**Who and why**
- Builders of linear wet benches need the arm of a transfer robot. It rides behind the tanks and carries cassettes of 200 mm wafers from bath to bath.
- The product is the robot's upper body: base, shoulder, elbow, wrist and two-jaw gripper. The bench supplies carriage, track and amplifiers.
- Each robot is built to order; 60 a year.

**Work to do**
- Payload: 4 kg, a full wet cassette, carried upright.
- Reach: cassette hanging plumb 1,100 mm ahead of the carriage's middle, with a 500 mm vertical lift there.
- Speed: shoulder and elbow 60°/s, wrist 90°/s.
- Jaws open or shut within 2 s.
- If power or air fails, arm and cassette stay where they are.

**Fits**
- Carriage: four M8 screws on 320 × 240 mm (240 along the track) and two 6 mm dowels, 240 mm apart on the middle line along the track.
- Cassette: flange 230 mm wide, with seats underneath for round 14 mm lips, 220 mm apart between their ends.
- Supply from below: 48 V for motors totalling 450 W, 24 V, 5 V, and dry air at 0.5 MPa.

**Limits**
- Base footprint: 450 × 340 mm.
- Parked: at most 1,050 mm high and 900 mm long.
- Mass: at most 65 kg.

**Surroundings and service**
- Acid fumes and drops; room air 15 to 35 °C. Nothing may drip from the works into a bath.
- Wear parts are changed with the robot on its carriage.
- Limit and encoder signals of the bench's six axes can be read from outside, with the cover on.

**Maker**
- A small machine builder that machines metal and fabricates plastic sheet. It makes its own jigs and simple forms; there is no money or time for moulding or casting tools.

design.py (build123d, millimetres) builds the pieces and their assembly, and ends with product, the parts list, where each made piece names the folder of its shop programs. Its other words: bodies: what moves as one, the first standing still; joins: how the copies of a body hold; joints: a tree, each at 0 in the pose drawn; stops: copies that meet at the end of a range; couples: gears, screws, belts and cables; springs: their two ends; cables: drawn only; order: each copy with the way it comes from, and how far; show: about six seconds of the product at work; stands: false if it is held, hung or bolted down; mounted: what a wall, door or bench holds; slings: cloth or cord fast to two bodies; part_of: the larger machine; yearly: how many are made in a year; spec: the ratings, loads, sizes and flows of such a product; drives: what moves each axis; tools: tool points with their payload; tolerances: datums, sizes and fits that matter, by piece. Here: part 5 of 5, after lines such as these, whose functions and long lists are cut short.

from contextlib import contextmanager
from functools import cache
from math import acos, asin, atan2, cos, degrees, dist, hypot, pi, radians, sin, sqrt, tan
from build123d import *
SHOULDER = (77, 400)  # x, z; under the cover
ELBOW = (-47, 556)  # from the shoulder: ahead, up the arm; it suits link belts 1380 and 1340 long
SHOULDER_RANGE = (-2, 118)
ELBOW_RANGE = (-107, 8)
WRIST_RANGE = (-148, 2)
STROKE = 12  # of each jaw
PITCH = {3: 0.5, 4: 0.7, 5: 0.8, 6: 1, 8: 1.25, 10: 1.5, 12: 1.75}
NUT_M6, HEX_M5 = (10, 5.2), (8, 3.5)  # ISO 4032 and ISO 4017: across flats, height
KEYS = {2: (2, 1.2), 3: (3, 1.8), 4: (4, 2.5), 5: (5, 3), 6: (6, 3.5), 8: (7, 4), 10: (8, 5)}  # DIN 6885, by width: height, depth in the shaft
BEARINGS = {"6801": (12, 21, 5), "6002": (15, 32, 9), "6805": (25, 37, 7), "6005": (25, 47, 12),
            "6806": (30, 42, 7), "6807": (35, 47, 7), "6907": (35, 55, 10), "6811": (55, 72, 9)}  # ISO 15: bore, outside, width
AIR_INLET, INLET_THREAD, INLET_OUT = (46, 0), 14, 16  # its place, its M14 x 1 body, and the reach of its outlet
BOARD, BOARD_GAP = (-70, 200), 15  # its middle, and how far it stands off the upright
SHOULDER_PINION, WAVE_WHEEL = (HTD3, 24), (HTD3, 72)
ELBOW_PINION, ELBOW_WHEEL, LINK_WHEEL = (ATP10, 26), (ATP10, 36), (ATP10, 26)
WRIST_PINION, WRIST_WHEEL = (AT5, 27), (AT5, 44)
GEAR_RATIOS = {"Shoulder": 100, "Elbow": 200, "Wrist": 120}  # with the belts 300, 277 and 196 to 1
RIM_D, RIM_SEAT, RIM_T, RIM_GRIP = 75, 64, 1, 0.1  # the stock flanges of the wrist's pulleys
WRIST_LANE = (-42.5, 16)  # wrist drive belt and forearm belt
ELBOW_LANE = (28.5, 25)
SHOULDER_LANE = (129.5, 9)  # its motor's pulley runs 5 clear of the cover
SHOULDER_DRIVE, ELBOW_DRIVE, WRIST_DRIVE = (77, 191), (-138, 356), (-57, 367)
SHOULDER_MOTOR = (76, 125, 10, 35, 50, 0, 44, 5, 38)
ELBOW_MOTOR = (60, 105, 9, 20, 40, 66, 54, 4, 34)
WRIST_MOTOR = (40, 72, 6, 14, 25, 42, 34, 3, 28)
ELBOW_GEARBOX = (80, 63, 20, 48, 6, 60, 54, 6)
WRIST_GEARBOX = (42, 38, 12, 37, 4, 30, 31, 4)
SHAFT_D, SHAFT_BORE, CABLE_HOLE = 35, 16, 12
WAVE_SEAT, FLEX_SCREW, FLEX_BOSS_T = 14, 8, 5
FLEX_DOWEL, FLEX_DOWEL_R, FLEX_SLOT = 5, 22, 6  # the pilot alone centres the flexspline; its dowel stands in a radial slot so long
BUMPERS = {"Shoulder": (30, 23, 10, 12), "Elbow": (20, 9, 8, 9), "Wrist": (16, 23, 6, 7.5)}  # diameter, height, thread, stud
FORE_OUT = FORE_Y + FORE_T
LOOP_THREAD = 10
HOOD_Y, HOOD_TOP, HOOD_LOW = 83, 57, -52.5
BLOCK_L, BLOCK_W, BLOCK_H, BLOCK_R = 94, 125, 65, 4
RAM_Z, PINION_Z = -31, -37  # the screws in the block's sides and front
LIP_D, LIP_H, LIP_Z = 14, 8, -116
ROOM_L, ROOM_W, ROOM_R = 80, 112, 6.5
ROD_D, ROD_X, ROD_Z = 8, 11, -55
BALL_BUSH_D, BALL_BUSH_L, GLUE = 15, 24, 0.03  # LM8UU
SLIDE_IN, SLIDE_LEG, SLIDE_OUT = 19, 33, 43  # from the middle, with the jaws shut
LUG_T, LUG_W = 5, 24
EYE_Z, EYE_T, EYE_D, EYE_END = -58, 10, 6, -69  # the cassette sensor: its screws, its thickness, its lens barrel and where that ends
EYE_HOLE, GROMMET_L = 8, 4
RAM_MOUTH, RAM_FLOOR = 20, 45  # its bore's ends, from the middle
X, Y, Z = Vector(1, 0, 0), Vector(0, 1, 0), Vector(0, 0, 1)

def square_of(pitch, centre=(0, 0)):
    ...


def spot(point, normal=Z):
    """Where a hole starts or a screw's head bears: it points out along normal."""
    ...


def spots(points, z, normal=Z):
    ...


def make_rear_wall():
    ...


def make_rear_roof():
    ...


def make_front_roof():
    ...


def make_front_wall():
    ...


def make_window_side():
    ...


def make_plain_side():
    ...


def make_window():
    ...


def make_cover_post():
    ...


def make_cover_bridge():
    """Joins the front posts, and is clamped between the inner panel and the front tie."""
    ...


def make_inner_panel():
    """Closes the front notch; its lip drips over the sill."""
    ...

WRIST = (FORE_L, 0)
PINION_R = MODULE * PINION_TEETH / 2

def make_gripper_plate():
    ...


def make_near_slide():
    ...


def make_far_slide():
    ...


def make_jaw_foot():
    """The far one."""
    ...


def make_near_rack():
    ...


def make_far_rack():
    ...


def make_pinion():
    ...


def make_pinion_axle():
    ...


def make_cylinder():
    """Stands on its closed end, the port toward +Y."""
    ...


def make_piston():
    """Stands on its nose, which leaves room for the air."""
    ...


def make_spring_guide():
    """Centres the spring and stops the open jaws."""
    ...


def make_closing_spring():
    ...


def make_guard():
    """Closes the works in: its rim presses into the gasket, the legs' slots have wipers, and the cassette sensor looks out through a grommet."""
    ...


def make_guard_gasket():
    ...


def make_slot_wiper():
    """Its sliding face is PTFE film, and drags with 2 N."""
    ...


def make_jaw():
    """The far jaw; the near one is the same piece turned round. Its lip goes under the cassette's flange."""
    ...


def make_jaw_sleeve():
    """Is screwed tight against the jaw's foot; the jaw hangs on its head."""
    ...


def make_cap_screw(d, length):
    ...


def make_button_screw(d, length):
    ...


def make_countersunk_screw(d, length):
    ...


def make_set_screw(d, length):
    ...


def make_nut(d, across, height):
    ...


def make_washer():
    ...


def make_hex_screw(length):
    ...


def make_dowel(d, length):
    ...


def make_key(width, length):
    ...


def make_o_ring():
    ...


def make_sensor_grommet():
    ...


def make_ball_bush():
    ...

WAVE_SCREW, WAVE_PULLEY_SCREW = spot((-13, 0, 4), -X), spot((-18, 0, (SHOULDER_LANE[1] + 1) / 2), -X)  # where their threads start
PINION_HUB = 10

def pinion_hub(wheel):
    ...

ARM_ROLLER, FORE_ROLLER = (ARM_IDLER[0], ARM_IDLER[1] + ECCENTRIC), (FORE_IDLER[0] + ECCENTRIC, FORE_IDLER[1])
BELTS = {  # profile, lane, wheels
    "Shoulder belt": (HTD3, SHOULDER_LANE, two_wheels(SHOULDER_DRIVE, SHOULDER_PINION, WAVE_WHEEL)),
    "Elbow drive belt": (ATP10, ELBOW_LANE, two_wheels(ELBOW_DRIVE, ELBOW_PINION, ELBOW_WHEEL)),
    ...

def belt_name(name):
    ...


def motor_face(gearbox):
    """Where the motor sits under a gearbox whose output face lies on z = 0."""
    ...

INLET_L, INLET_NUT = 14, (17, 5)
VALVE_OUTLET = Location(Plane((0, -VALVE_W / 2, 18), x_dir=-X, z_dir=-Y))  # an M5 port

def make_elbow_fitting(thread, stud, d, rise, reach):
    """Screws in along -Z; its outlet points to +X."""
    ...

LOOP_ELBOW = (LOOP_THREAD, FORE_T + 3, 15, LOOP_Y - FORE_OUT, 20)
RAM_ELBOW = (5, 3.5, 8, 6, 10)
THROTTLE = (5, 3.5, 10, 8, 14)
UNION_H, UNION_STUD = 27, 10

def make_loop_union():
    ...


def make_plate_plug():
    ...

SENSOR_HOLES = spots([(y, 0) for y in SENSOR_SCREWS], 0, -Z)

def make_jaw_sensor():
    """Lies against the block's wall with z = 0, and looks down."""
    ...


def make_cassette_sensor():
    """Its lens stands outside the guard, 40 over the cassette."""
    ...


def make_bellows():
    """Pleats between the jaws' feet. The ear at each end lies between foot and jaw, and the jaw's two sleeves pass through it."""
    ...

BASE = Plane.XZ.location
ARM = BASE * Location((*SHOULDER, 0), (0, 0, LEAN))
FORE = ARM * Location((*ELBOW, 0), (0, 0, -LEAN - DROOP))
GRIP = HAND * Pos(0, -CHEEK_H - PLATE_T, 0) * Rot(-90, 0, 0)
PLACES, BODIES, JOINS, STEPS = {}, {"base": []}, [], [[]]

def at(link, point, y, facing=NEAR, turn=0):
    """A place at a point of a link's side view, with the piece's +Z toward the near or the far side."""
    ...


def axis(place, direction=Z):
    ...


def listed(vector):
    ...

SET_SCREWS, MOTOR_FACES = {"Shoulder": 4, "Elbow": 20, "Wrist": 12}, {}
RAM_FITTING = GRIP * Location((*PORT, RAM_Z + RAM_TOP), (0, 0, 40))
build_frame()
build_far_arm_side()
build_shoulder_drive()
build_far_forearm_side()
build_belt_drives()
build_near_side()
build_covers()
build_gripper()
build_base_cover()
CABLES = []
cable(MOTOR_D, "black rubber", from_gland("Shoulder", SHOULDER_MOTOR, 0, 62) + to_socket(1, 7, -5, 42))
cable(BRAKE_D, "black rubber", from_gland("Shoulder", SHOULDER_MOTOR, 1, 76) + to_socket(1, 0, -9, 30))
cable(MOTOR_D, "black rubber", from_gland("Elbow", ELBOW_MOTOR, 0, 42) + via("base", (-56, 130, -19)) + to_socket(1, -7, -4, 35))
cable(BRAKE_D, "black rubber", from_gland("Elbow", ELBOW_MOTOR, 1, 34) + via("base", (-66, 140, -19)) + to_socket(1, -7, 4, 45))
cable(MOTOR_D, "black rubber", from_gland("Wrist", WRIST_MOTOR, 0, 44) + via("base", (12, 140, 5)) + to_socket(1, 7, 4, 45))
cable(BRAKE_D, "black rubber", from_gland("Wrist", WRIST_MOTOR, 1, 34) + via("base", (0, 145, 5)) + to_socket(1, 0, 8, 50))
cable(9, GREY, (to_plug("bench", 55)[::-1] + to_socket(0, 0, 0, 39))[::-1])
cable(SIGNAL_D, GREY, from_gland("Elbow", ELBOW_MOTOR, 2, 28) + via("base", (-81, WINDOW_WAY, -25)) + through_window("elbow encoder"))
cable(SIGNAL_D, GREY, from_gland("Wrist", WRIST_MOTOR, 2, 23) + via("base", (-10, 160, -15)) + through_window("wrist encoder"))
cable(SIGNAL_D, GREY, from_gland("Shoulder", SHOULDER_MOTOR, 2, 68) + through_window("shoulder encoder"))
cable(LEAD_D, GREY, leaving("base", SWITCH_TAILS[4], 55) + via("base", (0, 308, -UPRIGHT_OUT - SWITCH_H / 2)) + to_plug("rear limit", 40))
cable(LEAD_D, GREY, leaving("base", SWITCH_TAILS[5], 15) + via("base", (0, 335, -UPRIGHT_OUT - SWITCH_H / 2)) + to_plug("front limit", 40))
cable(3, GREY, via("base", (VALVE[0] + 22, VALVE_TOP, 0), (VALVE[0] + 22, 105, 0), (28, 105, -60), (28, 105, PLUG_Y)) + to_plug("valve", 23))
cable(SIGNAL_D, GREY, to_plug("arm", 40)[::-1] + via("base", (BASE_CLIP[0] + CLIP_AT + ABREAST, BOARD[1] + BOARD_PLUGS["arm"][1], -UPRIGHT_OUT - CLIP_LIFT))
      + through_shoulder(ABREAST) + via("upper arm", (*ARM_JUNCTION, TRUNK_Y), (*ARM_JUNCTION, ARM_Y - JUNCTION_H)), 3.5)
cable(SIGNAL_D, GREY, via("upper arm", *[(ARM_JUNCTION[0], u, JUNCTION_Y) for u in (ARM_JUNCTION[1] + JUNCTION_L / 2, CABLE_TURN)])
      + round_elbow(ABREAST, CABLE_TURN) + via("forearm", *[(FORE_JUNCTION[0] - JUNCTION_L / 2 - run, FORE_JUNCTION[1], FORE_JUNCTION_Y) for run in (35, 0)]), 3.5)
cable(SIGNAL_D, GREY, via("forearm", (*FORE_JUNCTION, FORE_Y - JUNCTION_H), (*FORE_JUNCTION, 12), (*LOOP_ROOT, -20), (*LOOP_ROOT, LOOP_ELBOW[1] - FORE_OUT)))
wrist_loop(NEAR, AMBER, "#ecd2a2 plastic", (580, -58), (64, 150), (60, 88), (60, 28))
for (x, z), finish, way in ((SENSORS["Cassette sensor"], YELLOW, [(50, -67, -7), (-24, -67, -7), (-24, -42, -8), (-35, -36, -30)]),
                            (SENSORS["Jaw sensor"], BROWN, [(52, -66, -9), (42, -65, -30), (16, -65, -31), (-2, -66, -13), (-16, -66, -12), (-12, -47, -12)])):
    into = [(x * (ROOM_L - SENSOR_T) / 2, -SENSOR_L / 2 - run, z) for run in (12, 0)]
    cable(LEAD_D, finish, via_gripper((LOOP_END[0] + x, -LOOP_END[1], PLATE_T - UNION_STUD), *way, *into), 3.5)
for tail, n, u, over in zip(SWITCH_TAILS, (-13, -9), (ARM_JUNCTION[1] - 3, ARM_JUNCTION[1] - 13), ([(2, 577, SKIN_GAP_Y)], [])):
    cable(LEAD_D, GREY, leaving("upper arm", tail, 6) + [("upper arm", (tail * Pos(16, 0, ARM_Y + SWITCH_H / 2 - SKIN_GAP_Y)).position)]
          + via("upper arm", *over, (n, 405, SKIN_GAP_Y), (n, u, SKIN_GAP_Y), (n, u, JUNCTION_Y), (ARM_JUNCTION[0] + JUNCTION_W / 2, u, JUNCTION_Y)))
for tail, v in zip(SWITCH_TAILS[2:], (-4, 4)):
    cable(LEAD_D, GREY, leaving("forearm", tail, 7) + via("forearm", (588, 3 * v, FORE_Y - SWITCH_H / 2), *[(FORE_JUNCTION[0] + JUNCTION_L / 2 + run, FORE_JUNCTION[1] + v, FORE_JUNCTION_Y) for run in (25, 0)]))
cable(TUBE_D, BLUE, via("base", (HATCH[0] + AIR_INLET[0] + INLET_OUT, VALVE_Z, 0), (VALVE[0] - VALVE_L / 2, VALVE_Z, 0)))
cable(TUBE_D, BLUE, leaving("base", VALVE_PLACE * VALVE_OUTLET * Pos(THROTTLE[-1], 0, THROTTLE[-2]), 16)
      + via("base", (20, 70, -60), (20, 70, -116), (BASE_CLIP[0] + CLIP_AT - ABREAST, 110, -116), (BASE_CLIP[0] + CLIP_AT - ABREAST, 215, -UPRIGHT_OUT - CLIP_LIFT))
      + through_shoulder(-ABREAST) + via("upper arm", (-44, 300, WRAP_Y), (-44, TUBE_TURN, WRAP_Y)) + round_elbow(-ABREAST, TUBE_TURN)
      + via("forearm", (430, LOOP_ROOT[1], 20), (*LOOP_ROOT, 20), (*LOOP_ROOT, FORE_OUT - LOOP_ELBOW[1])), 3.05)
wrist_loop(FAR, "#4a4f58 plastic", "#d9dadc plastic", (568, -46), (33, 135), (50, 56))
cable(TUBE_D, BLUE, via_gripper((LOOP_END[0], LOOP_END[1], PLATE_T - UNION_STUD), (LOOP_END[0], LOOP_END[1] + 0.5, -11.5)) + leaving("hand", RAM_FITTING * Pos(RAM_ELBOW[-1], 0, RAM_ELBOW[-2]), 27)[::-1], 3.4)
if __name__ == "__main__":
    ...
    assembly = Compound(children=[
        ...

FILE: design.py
        PLACES["Near slide"][0] * make_near_slide(),  # Near slide-1
        PLACES["Piston"][0] * make_piston(),  # Piston-1
        PLACES["Piston seal"][0] * make_o_ring(),  # Piston seal-1
        PLACES["Cylinder"][0] * make_cylinder(),  # Cylinder-1
        PLACES["Cylinder elbow"][0] * make_elbow_fitting(*RAM_ELBOW),  # Cylinder elbow-1
        PLACES["Far slide"][0] * make_far_slide(),  # Far slide-1
        *[place * make_ball_bush() for place in PLACES["Ball bush"]],  # Ball bush
        PLACES["Near rack"][0] * make_near_rack(),  # Near rack-1
        PLACES["Far rack"][0] * make_far_rack(),  # Far rack-1
        PLACES["Pinion axle"][0] * make_pinion_axle(),  # Pinion axle-1
        PLACES["Pinion"][0] * make_pinion(),  # Pinion-1
        *[place * make_dowel(ROD_D, BLOCK_W) for place in PLACES["Guide rod"]],  # Guide rod
        PLACES["Spring guide"][0] * make_spring_guide(),  # Spring guide-1
        PLACES["Closing spring"][0] * make_closing_spring(),  # Closing spring-1
        PLACES["Jaw sensor"][0] * make_jaw_sensor(),  # Jaw sensor-1
        PLACES["Cassette sensor"][0] * make_cassette_sensor(),  # Cassette sensor-1
        PLACES["Gripper plate"][0] * make_gripper_plate(),  # Gripper plate-1
        PLACES["Cable loop union"][0] * make_loop_union(),  # Cable loop union-1
        PLACES["Air loop union"][0] * make_loop_union(),  # Air loop union-1
        PLACES["Plate plug"][0] * make_plate_plug(),  # Plate plug-1
        PLACES["Guard"][0] * make_guard(),  # Guard-1
        PLACES["Guard gasket"][0] * make_guard_gasket(),  # Guard gasket-1
        *[place * make_slot_wiper() for place in PLACES["Slot wiper"]],  # Slot wiper
        PLACES["Sensor grommet"][0] * make_sensor_grommet(),  # Sensor grommet-1
        *[place * make_jaw_foot() for place in PLACES["Jaw foot"]],  # Jaw foot
        PLACES["Bellows"][0] * make_bellows(),  # Bellows-1
        *[place * make_jaw() for place in PLACES["Jaw"]],  # Jaw
        *[place * make_jaw_sleeve() for place in PLACES["Jaw sleeve"]],  # Jaw sleeve
        *[place * make_countersunk_screw(5, 16) for place in PLACES["Jaw screw"]],  # Jaw screw
        PLACES["Rear wall"][0] * make_rear_wall(),  # Rear wall-1
        *[place * make_cover_post() for place in PLACES["Cover post"]],  # Cover post
        PLACES["Window side"][0] * make_window_side(),  # Window side-1
        PLACES["Plain side"][0] * make_plain_side(),  # Plain side-1
        PLACES["Rear roof"][0] * make_rear_roof(),  # Rear roof-1
        *[place * make_front_roof() for place in PLACES["Front roof"]],  # Front roof
        PLACES["Window"][0] * make_window(),  # Window-1
        PLACES["Front wall"][0] * make_front_wall(),  # Front wall-1
        PLACES["Cover bridge"][0] * make_cover_bridge(),  # Cover bridge-1
        PLACES["Inner panel"][0] * make_inner_panel(),  # Inner panel-1
        *[place * make_button_screw(3, 8) for place in PLACES["Button screw M3x8"]],  # Button screw M3x8
        *[place * make_button_screw(3, 12) for place in PLACES["Button screw M3x12"]],  # Button screw M3x12
        *[place * make_button_screw(4, 8) for place in PLACES["Button screw M4x8"]],  # Button screw M4x8
        *[place * make_button_screw(4, 12) for place in PLACES["Button screw M4x12"]],  # Button screw M4x12
        *[place * make_button_screw(5, 12) for place in PLACES["Button screw M5x12"]],  # Button screw M5x12
        *[place * make_button_screw(5, 16) for place in PLACES["Button screw M5x16"]],  # Button screw M5x16
        *[place * make_button_screw(5, 20) for place in PLACES["Button screw M5x20"]],  # Button screw M5x20
        PLACES["Button screw M6x16"][0] * make_button_screw(6, 16),  # Button screw M6x16-1
        PLACES["Button screw M8x25"][0] * make_button_screw(8, 25),  # Button screw M8x25-1
        *[place * make_cap_screw(3, 6) for place in PLACES["Cap screw M3x6"]],  # Cap screw M3x6
        *[place * make_cap_screw(3, 8) for place in PLACES["Cap screw M3x8"]],  # Cap screw M3x8
        *[place * make_cap_screw(3, 10) for place in PLACES["Cap screw M3x10"]],  # Cap screw M3x10
        *[place * make_cap_screw(3, 12) for place in PLACES["Cap screw M3x12"]],  # Cap screw M3x12
        *[place * make_cap_screw(3, 20) for place in PLACES["Cap screw M3x20"]],  # Cap screw M3x20
        *[place * make_cap_screw(4, 12) for place in PLACES["Cap screw M4x12"]],  # Cap screw M4x12
        *[place * make_cap_screw(4, 16) for place in PLACES["Cap screw M4x16"]],  # Cap screw M4x16
        *[place * make_cap_screw(4, 20) for place in PLACES["Cap screw M4x20"]],  # Cap screw M4x20
        *[place * make_cap_screw(5, 16) for place in PLACES["Cap screw M5x16"]],  # Cap screw M5x16
        *[place * make_cap_screw(5, 20) for place in PLACES["Cap screw M5x20"]],  # Cap screw M5x20
        *[place * make_cap_screw(5, 25) for place in PLACES["Cap screw M5x25"]],  # Cap screw M5x25
        *[place * make_cap_screw(6, 16) for place in PLACES["Cap screw M6x16"]],  # Cap screw M6x16
        *[place * make_cap_screw(6, 20) for place in PLACES["Cap screw M6x20"]],  # Cap screw M6x20
        *[place * make_cap_screw(6, 25) for place in PLACES["Cap screw M6x25"]],  # Cap screw M6x25
        PLACES["Cap screw M6x30"][0] * make_cap_screw(6, 30),  # Cap screw M6x30-1
        *[place * make_cap_screw(8, 25) for place in PLACES["Cap screw M8x25"]],  # Cap screw M8x25
        *[place * make_cap_screw(8, 30) for place in PLACES["Cap screw M8x30"]],  # Cap screw M8x30
        *[place * make_countersunk_screw(3, 8) for place in PLACES["Countersunk screw M3x8"]],  # Countersunk screw M3x8
        *[place * make_countersunk_screw(3, 10) for place in PLACES["Countersunk screw M3x10"]],  # Countersunk screw M3x10
        *[place * make_countersunk_screw(3, 16) for place in PLACES["Countersunk screw M3x16"]],  # Countersunk screw M3x16
        *[place * make_countersunk_screw(4, 16) for place in PLACES["Countersunk screw M4x16"]],  # Countersunk screw M4x16

        *[place * make_countersunk_screw(4, 20) for place in PLACES["Countersunk screw M4x20"]],  # Countersunk screw M4x20
        *[place * make_countersunk_screw(4, 25) for place in PLACES["Countersunk screw M4x25"]],  # Countersunk screw M4x25
        *[place * make_countersunk_screw(4, 35) for place in PLACES["Countersunk screw M4x35"]],  # Countersunk screw M4x35
        *[place * make_countersunk_screw(5, 10) for place in PLACES["Countersunk screw M5x10"]],  # Countersunk screw M5x10
        *[place * make_countersunk_screw(5, 16) for place in PLACES["Countersunk screw M5x16"]],  # Countersunk screw M5x16
        *[place * make_countersunk_screw(5, 35) for place in PLACES["Countersunk screw M5x35"]],  # Countersunk screw M5x35
        *[place * make_countersunk_screw(6, 16) for place in PLACES["Countersunk screw M6x16"]],  # Countersunk screw M6x16
        *[place * make_countersunk_screw(6, 20) for place in PLACES["Countersunk screw M6x20"]],  # Countersunk screw M6x20
        *[place * make_dowel(4, 12) for place in PLACES["Dowel 4x12"]],  # Dowel 4x12
        *[place * make_dowel(6, 16) for place in PLACES["Dowel 6x16"]],  # Dowel 6x16
        *[place * make_dowel(6, 20) for place in PLACES["Dowel 6x20"]],  # Dowel 6x20
        *[place * make_dowel(6, 30) for place in PLACES["Dowel 6x30"]],  # Dowel 6x30
        *[place * make_dowel(8, 16) for place in PLACES["Dowel 8x16"]],  # Dowel 8x16
        *[place * make_dowel(8, 20) for place in PLACES["Dowel 8x20"]],  # Dowel 8x20
        PLACES["Hexagon screw M5x12"][0] * make_hex_screw(12),  # Hexagon screw M5x12-1
        PLACES["Hexagon screw M5x16"][0] * make_hex_screw(16),  # Hexagon screw M5x16-1
        PLACES["Key 4x8"][0] * make_key(4, 8),  # Key 4x8-1
        *[place * make_key(5, 12) for place in PLACES["Key 5x12"]],  # Key 5x12
        PLACES["Key 6x14"][0] * make_key(6, 14),  # Key 6x14-1
        PLACES["Key 6x25"][0] * make_key(6, 25),  # Key 6x25-1
        *[place * make_key(10, 22) for place in PLACES["Key 10x22"]],  # Key 10x22
        *[place * make_key(10, 32) for place in PLACES["Key 10x32"]],  # Key 10x32
        PLACES["Nut M6"][0] * make_nut(6, *NUT_M6),  # Nut M6-1
        *[place * make_set_screw(3, 5) for place in PLACES["Set screw M3x5"]],  # Set screw M3x5
        PLACES["Set screw M4x4"][0] * make_set_screw(4, 4),  # Set screw M4x4-1
        *[place * make_set_screw(4, 6) for place in PLACES["Set screw M4x6"]],  # Set screw M4x6
        PLACES["Set screw M4x12"][0] * make_set_screw(4, 12),  # Set screw M4x12-1
        PLACES["Set screw M4x20"][0] * make_set_screw(4, 20),  # Set screw M4x20-1
        *[place * make_set_screw(5, 6) for place in PLACES["Set screw M5x6"]],  # Set screw M5x6
        PLACES["Set screw M5x12"][0] * make_set_screw(5, 12),  # Set screw M5x12-1
        *[place * make_set_screw(6, 16) for place in PLACES["Set screw M6x16"]],  # Set screw M6x16
        *[place * make_washer() for place in PLACES["Washer M8"]],  # Washer M8
    ])


# ---------------------------------------------------------------- The product

ALUMINIUM, STAINLESS, ACETAL = "aluminium 6061-T6", "stainless steel 303", "acetal (POM)"
COVER_WHITE, ARM_WHITE, CREAM, NATURAL = "#d3d3d1 plastic", "#dcdee0 plastic", "#e2d6b4 plastic", "#e3dccf plastic"
WHITE_COAT, BLACK = "#dcdee0 paint", "#17171a anodised aluminium"
MADE = [
    ("PVC", COVER_WHITE, ["Rear wall", "Rear roof", "Front roof", "Front wall", "Window side", "Plain side", "Cover post", "Cover bridge"]),
    ("PVC", "#10140f clear", ["Window"]),
    ("PP", COVER_WHITE, ["Inner panel"]),
    ("PP", ARM_WHITE, ["Arm skin", "Skin boss", "Front panel", "Rear panel", "Elbow shroud", "Splash shield", "Shield strip", "Nose wrap", "Underside strip"]),
    ("PP", CREAM, ["Near hood cheek", "Far hood cheek", "Hood top"]),
    ("PP", NATURAL, ["Wrist cheek", "Gripper plate"]),  # PVDF where the baths are hot
    ("PTFE", "#f1efec plastic", ["Jaw"]),
    ("PETG", "clear", ["Guard"]),
    ("foam", "#d8d6d0 rubber", ["Guard gasket", "Slot wiper"]),  # closed-cell FKM sponge
    (ACETAL, "white plastic", ["Forearm idler", "Pinion", "Piston"]),
    (ALUMINIUM, "#7d6650 paint", ["Bottom plate"]),
    (ALUMINIUM, "#c2ab88 anodised aluminium", ["Wrist housing"]),
    (ALUMINIUM, WHITE_COAT, ["Near arm plate", "Far arm plate", "Near forearm plate", "Far forearm plate"]),
    (ALUMINIUM, BLACK, ["Near upright", "Far upright", "Front tie", "Actuator block", "Cylinder", "Near slide", "Far slide", "Jaw foot"]),
    (ALUMINIUM, "aluminium", ["Frame tie", "Foot rail", "Long pillar", "Connector plate", "Motor plate", "Elbow drive bracket", "Wrist drive plate", "Bearing housing",
                              "Reducer housing", "Reducer cover", "Inner relay pulley", "Outer relay pulley", "Link pulley", "Link flange", "Elbow input pulley", "Wrist pulley",
                              "Wide idler", "Narrow idler", "Arm spacer", "Shield bar", "Pulley hub", "Forearm bar", "Elbow cap", "Spring guide", "Jack block"]),
    (STAINLESS, "stainless steel", ["Input shaft", "Arm hub", "Shoulder spacer", "Arm idler pin", "Wide eccentric", "Narrow eccentric",
                                    "Elbow shaft", "Seal collar", "Elbow spacer", "Elbow shim", "Forearm idler pin", "Nose spacer", "Wrist shaft", "Wrist lever", "Cheek hub",
                                    "Near rack", "Far rack", "Pinion axle", "Clamp disc"]),
    ("stainless steel 316", WHITE_COAT, ["Jaw sleeve"]),
    ("alloy steel 42CrMo4", "nickel", ["Shoulder shaft"]),
    ("steel C45", "nickel", ["Stop lever"]),
    ("stainless steel 304", "stainless steel", ["Closing spring", "Bearing retainer", "Input retainer"]),
    ("FR4", "#101410 plastic", ["Indicator board"]),
]
PIECES = {name: {"folder": name.lower().replace(" ", "_"), "material": material, "finish": finish} for material, finish, names in MADE for name in names}


def bought(name, what, material, finish, grams=None, threads=(), **more):
    PIECES[name] = {"bought": what, "material": material, "finish": finish, **({"grams": grams} if grams else {}), **({"threads": list(threads)} if threads else {}), **more}


def thread(male, d, place, length, pitch=None):
    """A thread that runs from a place along its -Z."""
    return {"male": male, "d": d, "pitch": pitch or PITCH[d], "from": listed(place.position), "to": listed((place * Pos(0, 0, -length)).position)}


STANDARDS = {"Cap": "ISO4762", "Button": "ISO7380", "Countersunk": "ISO10642", "Set": "ISO4026", "Hexagon": "ISO4017"}
# Screws are A2-70, and those in the drives and on all that turns get threadlocker
for name in PLACES:
    kind, *_, size = name.split() + [""] * (" " not in name)
    if kind in STANDARDS and size.startswith("M"):
        PIECES[name] = {"bought": f"{STANDARDS[kind]} {size}", "finish": "stainless steel"}
    elif kind == "Nut":
        PIECES[name] = {"bought": f"ISO4032 {size}", "finish": "stainless steel"}
    elif kind == "Washer":
        PIECES[name] = {"bought": f"ISO7089 {size}", "finish": "stainless steel"}
    elif kind == "Dowel":
        PIECES[name] = {"bought": f"ISO2338 {size}", "finish": "stainless steel"}
    elif kind == "Key":
        width, length = map(int, size.split("x"))
        bought(name, f"parallel key DIN 6885 A {width} x {KEYS[width][0]} x {length}", *(("steel C45", "nickel") if width == 10 else ("stainless steel 316", "stainless steel")))
    elif size in ("6806", "6807", "6907", "6811"):
        bought(name, "sealed ball bearing {}-2RS, {} x {} x {}".format(size, *BEARINGS[size]), "bearing steel 100Cr6", "steel")
    elif size in BEARINGS:
        PIECES[name] = {"bought": f"BEARING {size}", "finish": "stainless steel"}
PIECES["Cap screw M6x16"]["finish"] = "blackened steel"  # class 12.9, for the shaft's flange
PIECES["Flexspline screw"] = {"bought": f"ISO4762 M{FLEX_SCREW}x20", "finish": "blackened steel"}  # class 12.9, tightened to 37 Nm
PIECES["Cover screw"] = {"bought": "ISO7380 M4x12", "finish": WHITE_COAT}  # of the link covers, coated against the fumes
PIECES["Jaw screw"] = {"bought": "ISO10642 M5x16", "finish": WHITE_COAT}
bought("Flexspline dowel", f"hardened dowel pin ISO 8734 {FLEX_DOWEL} x 16", "bearing steel 100Cr6", "steel")
for name in BELTS:
    bought(name, belt_name(name), "TPU", "#3a3a38 plastic")

for joint, motor, watts, brake, grams in (("Shoulder", SHOULDER_MOTOR, 250, 1, (2300, 900, 650)), ("Elbow", ELBOW_MOTOR, 150, 0.4, (1300, 480, 400)), ("Wrist", WRIST_MOTOR, 50, 0.1, (430, 150, 180))):
    what = f"DC servo motor 48 V {watts} W 3000 rpm with 24 V spring-applied brake {brake} Nm and 5 V 500-line encoder with index and RS-422 outputs"
    bought(f"{joint} motor", what, "mild steel S235", "black paint", grams[0], [] if motor[5] else [thread(False, motor[7], hole, 10) for hole in spots(square_of(motor[6]), 0)])
    bought(f"{joint} armature", what, "steel C45", "steel", grams[1])
    bought(f"{joint} brake", what, "mild steel S235", "zinc steel", grams[2])
    bought(f"{joint} encoder", what, "PC", "dark grey plastic", 60)
for joint, kind, gearbox, motor, torque, grams in (("Elbow", "bevel-planetary", ELBOW_GEARBOX, ELBOW_MOTOR, 90, (2300, 650, 50)), ("Wrist", "hypoid", WRIST_GEARBOX, WRIST_MOTOR, 14, (420, 120, 20))):
    what = f"right-angle {kind} gearbox {GEAR_RATIOS[joint]}:1, {torque} Nm, {2 * torque} Nm in an emergency stop, frame {gearbox[0]}"
    holes = [thread(False, gearbox[7], hole, 2.2 * gearbox[7]) for hole in spots(square_of(gearbox[6]), 0)]
    holes += [thread(False, motor[7], motor_face(gearbox) * hole, 2.6 * motor[7]) for hole in spots(square_of(motor[6]), 0, -Z)]
    bought(f"{joint} gearbox", what, "aluminium A380", "#3d5a80 paint", grams[0], holes)
    bought(f"{joint} gearbox output", what, "alloy steel 42CrMo4", "steel", grams[1])
    bought(f"{joint} gearbox input", what, "alloy steel 42CrMo4", "steel", grams[2])
for name, grams in (("Circular spline", 500), ("Flexspline", 120), ("Wave generator", 270)):
    bought(name, f"strain wave reducer set, size 32, {GEAR_RATIOS['Shoulder']}:1, 178 Nm, flexspline drilled and slotted to order", "alloy steel 42CrMo4", "steel", grams, [thread(False, 4, WAVE_SCREW, 6)] * (name == "Wave generator"))
for joint, wheel, lane, bore in (("Shoulder", SHOULDER_PINION, SHOULDER_LANE, SHOULDER_MOTOR[2]), ("Elbow", ELBOW_PINION, ELBOW_LANE, ELBOW_GEARBOX[2]), ("Wrist", WRIST_PINION, WRIST_LANE, WRIST_GEARBOX[2])):
    set_screw = spot((-pinion_hub(wheel) / 2, 0, lane[1] + 3 + PINION_HUB / 2), -X)
    bought(f"{joint} drive pulley", f"flanged timing pulley, {wheel[0][0]} pitch, {wheel[1]} teeth, keyed bore {bore}", *(("steel C45", "zinc steel") if joint == "Elbow" else (ALUMINIUM, "aluminium")),
           threads=[thread(False, 4, set_screw, (pinion_hub(wheel) - bore) / 2)])
bought("Wave pulley", "timing pulley, 3 pitch, 72 teeth, with boss, keyed bore 12", ALUMINIUM, "aluminium", threads=[thread(False, 4, WAVE_PULLEY_SCREW, 12)])
bought("Lock nut", "self-locking slotted nut KM7 M35x1.5", "stainless steel 304", "stainless steel", threads=[thread(False, SHAFT_D, Pos(0, 0, 8), 8, 1.5)])
bought("Pulley flange", f"pressed pulley flange {RIM_D} x {RIM_SEAT} x {RIM_T}", "steel DC01", "zinc steel")
bought("Near V-ring", "V-ring seal VA-70", "rubber FKM", "black rubber")
bought("Far V-ring", "V-ring seal VA-90", "rubber FKM", "black rubber")
bought("Elbow V-ring", "V-ring seal VA-28", "rubber FKM", "black rubber")
bought("Lip seal", "radial lip seal 15 x 26 x 5", "rubber FKM", "#6b4a36 rubber")
bought("Cable bush", "rubber cable bush for a 12 mm hole", "rubber CR", "black rubber")
bought("Shaft bush", "rubber cable bush for a 16 mm hole", "rubber CR", "black rubber")
bought("Sensor grommet", f"rubber grommet for an {EYE_HOLE} mm hole, bore {EYE_D}", "rubber FKM", "black rubber")
PIECES["Piston seal"] = {"bought": "ORING 16x2", "material": "rubber FKM"}
bought("Guide rod", f"ground stainless shaft {ROD_D} h6 x {BLOCK_W}", "stainless steel 420", "stainless steel")
bought("Ball bush", f"sealed stainless linear ball bearing LM8UU, {ROD_D} x {BALL_BUSH_D} x {BALL_BUSH_L}", "stainless steel 420", "stainless steel", 13)
for (joint, (d, height, screw, stud)), grams in zip(BUMPERS.items(), (85, 16, 24)):
    bought(f"{joint} bumper", f"stop pin {d} x {height}, a 3 mm urethane sleeve on a flanged steel core, M{screw} stud of class 8.8", "TPU", "#c9812c plastic", grams,
           [thread(True, screw, Location(), stud)])
bought("Limit switch", "flat inductive proximity sensor 5 V 10 mA, NPN, 3 mm on all metals", "PBT-GF30", "#d9b21f plastic", 5)
bought("Jaw sensor", "twin inductive proximity sensor 5 V 20 mA, NPN, open and shut", "PBT-GF30", "#2f4a33 plastic", 8, [thread(False, 3, hole, 6.5) for hole in SENSOR_HOLES])
bought("Cassette sensor", "photo sensor with background suppression, 20 to 70 mm, sealed lens, 5 V 20 mA, NPN", "PBT-GF30", "#2f4a33 plastic", 8, PIECES["Jaw sensor"]["threads"])
bought("Junction box", "passive junction box for four sensors, keyed plugs", "PBT-GF30", "grey plastic", 15)
bought("Cable clip", "nylon cable clip for two lines, M4", "PA6", "white plastic")
bought("Hood stand-off", "hexagon stand-off M4 x 30, male and female", ALUMINIUM, "aluminium", threads=[thread(True, 4, Location(), 16), thread(False, 4, Pos(0, 0, HOOD_Y - FORE_OUT), 12)])
bought("Board stand-off", "hexagon stand-off M3 x 15, male and female", "brass C360", "brass", threads=[thread(True, 3, Location(), 8), thread(False, 3, Pos(0, 0, BOARD_GAP), 9)])
bought("Hood screw", "slotted countersunk screw ISO 2009 M4x10, PVDF", "PP", "#cfc8b4 plastic", threads=[thread(True, 4, Pos(0, 0, -2.2), 7.8)])
bought("Cheek screw", "slotted pan screw ISO 1580 M6x16, PFA coated", "stainless steel 316", "#e6d8c2 paint", threads=[thread(True, 6, Location(), 16)])
bought("Shield screw", "slotted pan screw ISO 1580 M4x16, PFA coated", "stainless steel 316", WHITE_COAT, threads=[thread(True, 4, Location(), 16)])
bought("Signal socket", "keyed round flange receptacle, 55 poles, 3 A", ALUMINIUM, "#55584a paint", 45)
bought("Power socket", "keyed round flange receptacle, 14 poles, 20 A", ALUMINIUM, "#55584a paint", 45)
bought("Air inlet", "push-in bulkhead fitting M14x1 for 6 mm tube, with purge restrictor", "brass C360", "nickel", threads=[thread(True, INLET_THREAD, Location(), INLET_L, 1)])
bought("Air inlet nut", "bulkhead nut M14x1", "brass C360", "nickel", threads=[thread(False, INLET_THREAD, Pos(0, 0, INLET_NUT[1]), INLET_NUT[1], 1)])
bought("Gripper valve", "3/2 solenoid air valve 24 V 1 W, vents when off", ALUMINIUM, "#35618f paint", 70, [thread(False, THROTTLE[0], VALVE_OUTLET, 6)])
bought("Jaw throttle", "push-in elbow fitting M5 for 4 mm tube with a needle throttle for both ways, 0 to 20 l/min, and lock nut", "brass C360", "nickel",
       threads=[thread(True, THROTTLE[0], Location(), THROTTLE[1])])
for carries, what in (("Air", "PFA bulkhead tube fitting M10"), ("Cable", "sealed bulkhead connector M10, 5 poles, keyed")):
    bought(f"{carries} loop elbow", f"{what}, right angle", "PTFE", NATURAL, threads=[thread(True, LOOP_THREAD, Location(), LOOP_ELBOW[1])])
    bought(f"{carries} loop union", f"{what}, straight", "PTFE", "#e4e3e0 plastic", threads=[thread(True, LOOP_THREAD, Location(), UNION_STUD)])
bought("Cylinder elbow", "push-in elbow fitting M5 for 4 mm tube", "brass C360", "nickel", threads=[thread(True, 5, Location(), RAM_ELBOW[1])])
bought("Plate plug", "PVDF blanking plug M6", "PP", NATURAL, threads=[thread(True, 6, Location(), 12)])
bought("Bellows", "pleated bellows strip, clear polyurethane film", "TPU", "clear", flexible=True)


# The hinges end on the bumpers, just beyond their ranges. At a limit switch the controller brakes, which from full speed and with the load takes
# 6 degrees at the shoulder, 9 at the elbow and 7 at the wrist; it goes on only at a crawl, to find its zero or to park as drawn
def hinge(name, on, moves, link, point, **more):
    return {"name": name, "type": "hinge", "on": on, "moves": moves, "at": listed(at(link, point, 0).position), "axis": [0, 1, 0], **more}


def belted(follows, drive, follower, driver, name):
    return {"follows": follows, "drive": drive, "between": [follower, driver], "belt": f"{name}-1"}


def geared(joint, drive, ratio, follower, driver):
    return {"follows": joint, "drive": drive, "ratio": ratio, "between": [follower, driver], "unit": True}


def on_gripper(x, y, z):
    return listed((GRIP * Pos(x, y, z)).position)


product = {
    "name": "Wet-bench cassette robot, upper body",
    "yearly": 60,
    "part_of": "linear wet bench",
    "mounted": ["Bottom plate-1"],
    "stands": False,
    "pieces": PIECES,
    "bodies": BODIES,
    "joins": JOINS,
    "joints": [
        hinge("shoulder", "base", "upper arm", BASE, SHOULDER, range=SHOULDER_RANGE),
        hinge("elbow", "upper arm", "forearm", ARM, ELBOW, range=ELBOW_RANGE),
        hinge("wrist", "forearm", "hand", FORE, WRIST, range=WRIST_RANGE),
        {"name": "jaws", "type": "slide", "on": "hand", "moves": "near jaw", "at": on_gripper(0, -SLIDE_LEG, ROD_Z), "axis": [0, -1, 0], "range": [0, STROKE]},
        {"name": "far jaw", "type": "slide", "on": "hand", "moves": "far jaw", "at": on_gripper(0, SLIDE_LEG, ROD_Z), "axis": [0, 1, 0], "range": [0, STROKE]},
        {"name": "pinion", "type": "hinge", "on": "hand", "moves": "pinion", "at": on_gripper(0, 0, PINION_Z), "axis": listed(axis(GRIP, X))},
        hinge("wave generator", "base", "wave generator", BASE, SHOULDER),
        hinge("shoulder rotor", "base", "shoulder rotor", BASE, SHOULDER_DRIVE),
        hinge("elbow input", "upper arm", "elbow input", BASE, SHOULDER),
        hinge("elbow gear", "base", "elbow gear", BASE, ELBOW_DRIVE),
        {"name": "elbow rotor", "type": "hinge", "on": "base", "moves": "elbow rotor", "at": listed(MOTOR_FACES["Elbow"].position), "axis": [0, 0, 1]},
        hinge("wrist relay", "forearm", "wrist relay", ARM, ELBOW),
        hinge("wrist input", "upper arm", "wrist input", BASE, SHOULDER),
        hinge("wrist gear", "base", "wrist gear", BASE, WRIST_DRIVE),
        {"name": "wrist rotor", "type": "hinge", "on": "base", "moves": "wrist rotor", "at": listed(MOTOR_FACES["Wrist"].position), "axis": [0, 0, 1]},
        hinge("wide idler", "upper arm", "wide idler", ARM, ARM_ROLLER),
        hinge("narrow idler", "upper arm", "narrow idler", ARM, ARM_ROLLER),
        hinge("forearm idler", "forearm", "forearm idler", FORE, FORE_ROLLER),
    ],
    # Each pulley follows one joint here. In truth the elbow's motor turns with shoulder and elbow together, and the wrist's with all three,
    # so that forearm and gripper keep their angle to the floor while their motors stand
    "couples": [
        geared("wave generator", "shoulder", -GEAR_RATIOS["Shoulder"], "Wave generator-1", "Flexspline-1"),
        belted("shoulder rotor", "wave generator", "Shoulder drive pulley-1", "Wave pulley-1", "Shoulder belt"),
        belted("elbow input", "elbow", "Link pulley-2", "Link pulley-1", "Elbow link belt"),
        belted("elbow gear", "elbow input", "Elbow drive pulley-1", "Elbow input pulley-1", "Elbow drive belt"),
        geared("elbow rotor", "elbow gear", GEAR_RATIOS["Elbow"], "Elbow gearbox input-1", "Elbow gearbox output-1"),
        belted("wrist relay", "wrist", "Outer relay pulley-2", "Wrist pulley-1", "Forearm belt"),
        belted("wrist input", "wrist relay", "Inner relay pulley-1", "Inner relay pulley-2", "Wrist link belt"),
        belted("wrist gear", "wrist input", "Wrist drive pulley-1", "Outer relay pulley-1", "Wrist drive belt"),
        geared("wrist rotor", "wrist gear", GEAR_RATIOS["Wrist"], "Wrist gearbox input-1", "Wrist gearbox output-1"),
        belted("wide idler", "elbow", "Wide idler-1", "Link pulley-1", "Elbow link belt"),
        belted("narrow idler", "wrist input", "Narrow idler-1", "Inner relay pulley-1", "Wrist link belt"),
        {**belted("forearm idler", "wrist", "Forearm idler-1", "Wrist pulley-1", "Forearm belt"), "crossed": True},
        {"follows": "pinion", "drive": "jaws", "ratio": degrees(1 / PINION_R), "between": ["Pinion-1", "Near rack-1"]},
        {"follows": "far jaw", "drive": "pinion", "ratio": radians(PINION_R), "between": ["Far rack-1", "Pinion-1"]},
    ],
    "stops": [{"joint": "jaws", "at": 0, "between": ["Piston-1", "Cylinder-1"]}, {"joint": "jaws", "at": STROKE, "between": ["Near slide-1", "Spring guide-1"]}],
    "springs": [{"copy": "Closing spring-1", "from": ["hand", on_gripper(0, -ROOM_W / 2, RAM_Z)], "to": ["near jaw", on_gripper(0, -SLIDE_IN - LUG_T, RAM_Z)]}],
    "slings": [["Bellows-1", "near jaw", "far jaw"]],  # a pleated film that unfolds between the jaws
    # Rated torque: the motor's at 3000 rpm, times the gearing, less a quarter to two fifths for losses and reserve.
    # Peak torque: the drivers' current limits. The brakes hold 300, 110 and 20 Nm. The elbow's gearing loses only a fifth either way, so its friction adds little
    # to the brake's: an emergency stop while the load is lowered at full speed, with 30 ms for the brake to close, puts at most 140 Nm on the elbow's belts.
    # Their teeth bear 199 Nm (link belt: 12 teeth, 400 N each) and 215 Nm (drive belt: 12 teeth, 312 N each); the wrist's bear 30 Nm (12 teeth, 70 N each)
    "drives": [
        {"joint": "shoulder", "by": ["Shoulder motor-1", "Shoulder armature-1"], "rated": 175, "peak": 320, "speed": 60, "brake": True},
        {"joint": "elbow", "by": ["Elbow motor-1", "Elbow armature-1"], "rated": 85, "peak": 105, "speed": 60, "brake": True, "with": "shoulder"},
        {"joint": "wrist", "by": ["Wrist motor-1", "Wrist armature-1"], "rated": 20, "peak": 24, "speed": 90, "brake": True, "with": "elbow"},  # and with the shoulder
        {"joint": "jaws", "by": ["Cylinder-1", "Piston-1"], "rated": 140, "peak": 180, "speed": 20},  # at 5 and 6 bar, before the spring
    ],
    "tools": [{"on": "Actuator block-1", "at": on_gripper(0, 0, LIP_Z), "payload_kg": 4}],
    # The servo drivers, brake outputs and two-channel stop loop stand in the bench's controller; it fuses each rail; its stop buttons cut 48 V and 24 V, and the brakes close.
    # 48 V, bench drivers, power socket: shoulder motor 7 A (13 peak), elbow motor 4 A (5), wrist motor 1.5 A (2); each its own 6 mm cable, 2 x 1.5 mm2 and earth.
    # 24 V 1.5 A, bench brake outputs, power socket: shoulder brake 0.45 A, elbow brake 0.3 A, wrist brake 0.2 A; each its own 4 mm cable.
    # 24 V 50 mA, bench gripper output, signal socket, 9 mm cable, board: the valve, by its 3 mm lead, with a diode on the board.
    # 5 V 1 A, bench logic supply, signal socket, 9 mm cable, board: 30 lamps and three line receivers; three encoders (A, B and index as RS-422 pairs; a 5 mm cable each) to the bench's counters;
    #   the shoulder's two limit switches (2 mm leads); and by the 5 mm arm cable the elbow's two (upper arm's junction), the wrist's two (forearm's junction)
    #   and, through the amber loop, the jaw sensor and the cassette sensor; all to the bench's inputs.
    # Air 0.5 MPa, inlet: the valve, the throttle that sets the jaws' speed, then a 4 mm tube and the dark loop to the cylinder, which opens the jaws. Without air the spring keeps them shut.
    "cables": CABLES,
    "order": STEPS[0],
    # Dowels round a pilot all go in, and share the torque, only if their holes are in line. These pairs are screwed up and reamed through as one, to the tight size;
    # a link pulley's holes are then opened to their sliding fit. Each pair is marked, and stays together
    "tolerances": {"together": [["Shoulder shaft", "Far arm plate"], ["Pulley hub", "Link pulley"], ["Elbow input pulley", "Link pulley"]]},
    "show": [
        {"move": {"shoulder": 62, "elbow": -52, "wrist": -28, "jaws": STROKE}, "seconds": 1.6},
        {"move": {"shoulder": 80, "elbow": -42, "wrist": -56}, "seconds": 1},
        {"move": {"jaws": 0}, "seconds": 0.6},
        {"move": {"shoulder": 62, "elbow": -52, "wrist": -28}, "seconds": 1},
        {"move": {"shoulder": 10, "elbow": -10, "wrist": -18}, "seconds": 1.4},
        {"move": {"shoulder": 0, "elbow": 0, "wrist": 0}, "seconds": 1.4},
    ],
    "spec": {
        "grams": 52000,
        "volts": 48,
        "watts": 450,
        "flows": [{"of": "air", "bar": 5, "in": listed((RAM_FITTING * Pos(RAM_ELBOW[-1] - 1, 0, RAM_ELBOW[-2])).position), "out": on_gripper(0, RAM_FLOOR - 1.5, RAM_Z + 7), "bore": 1.5}],
    },
}
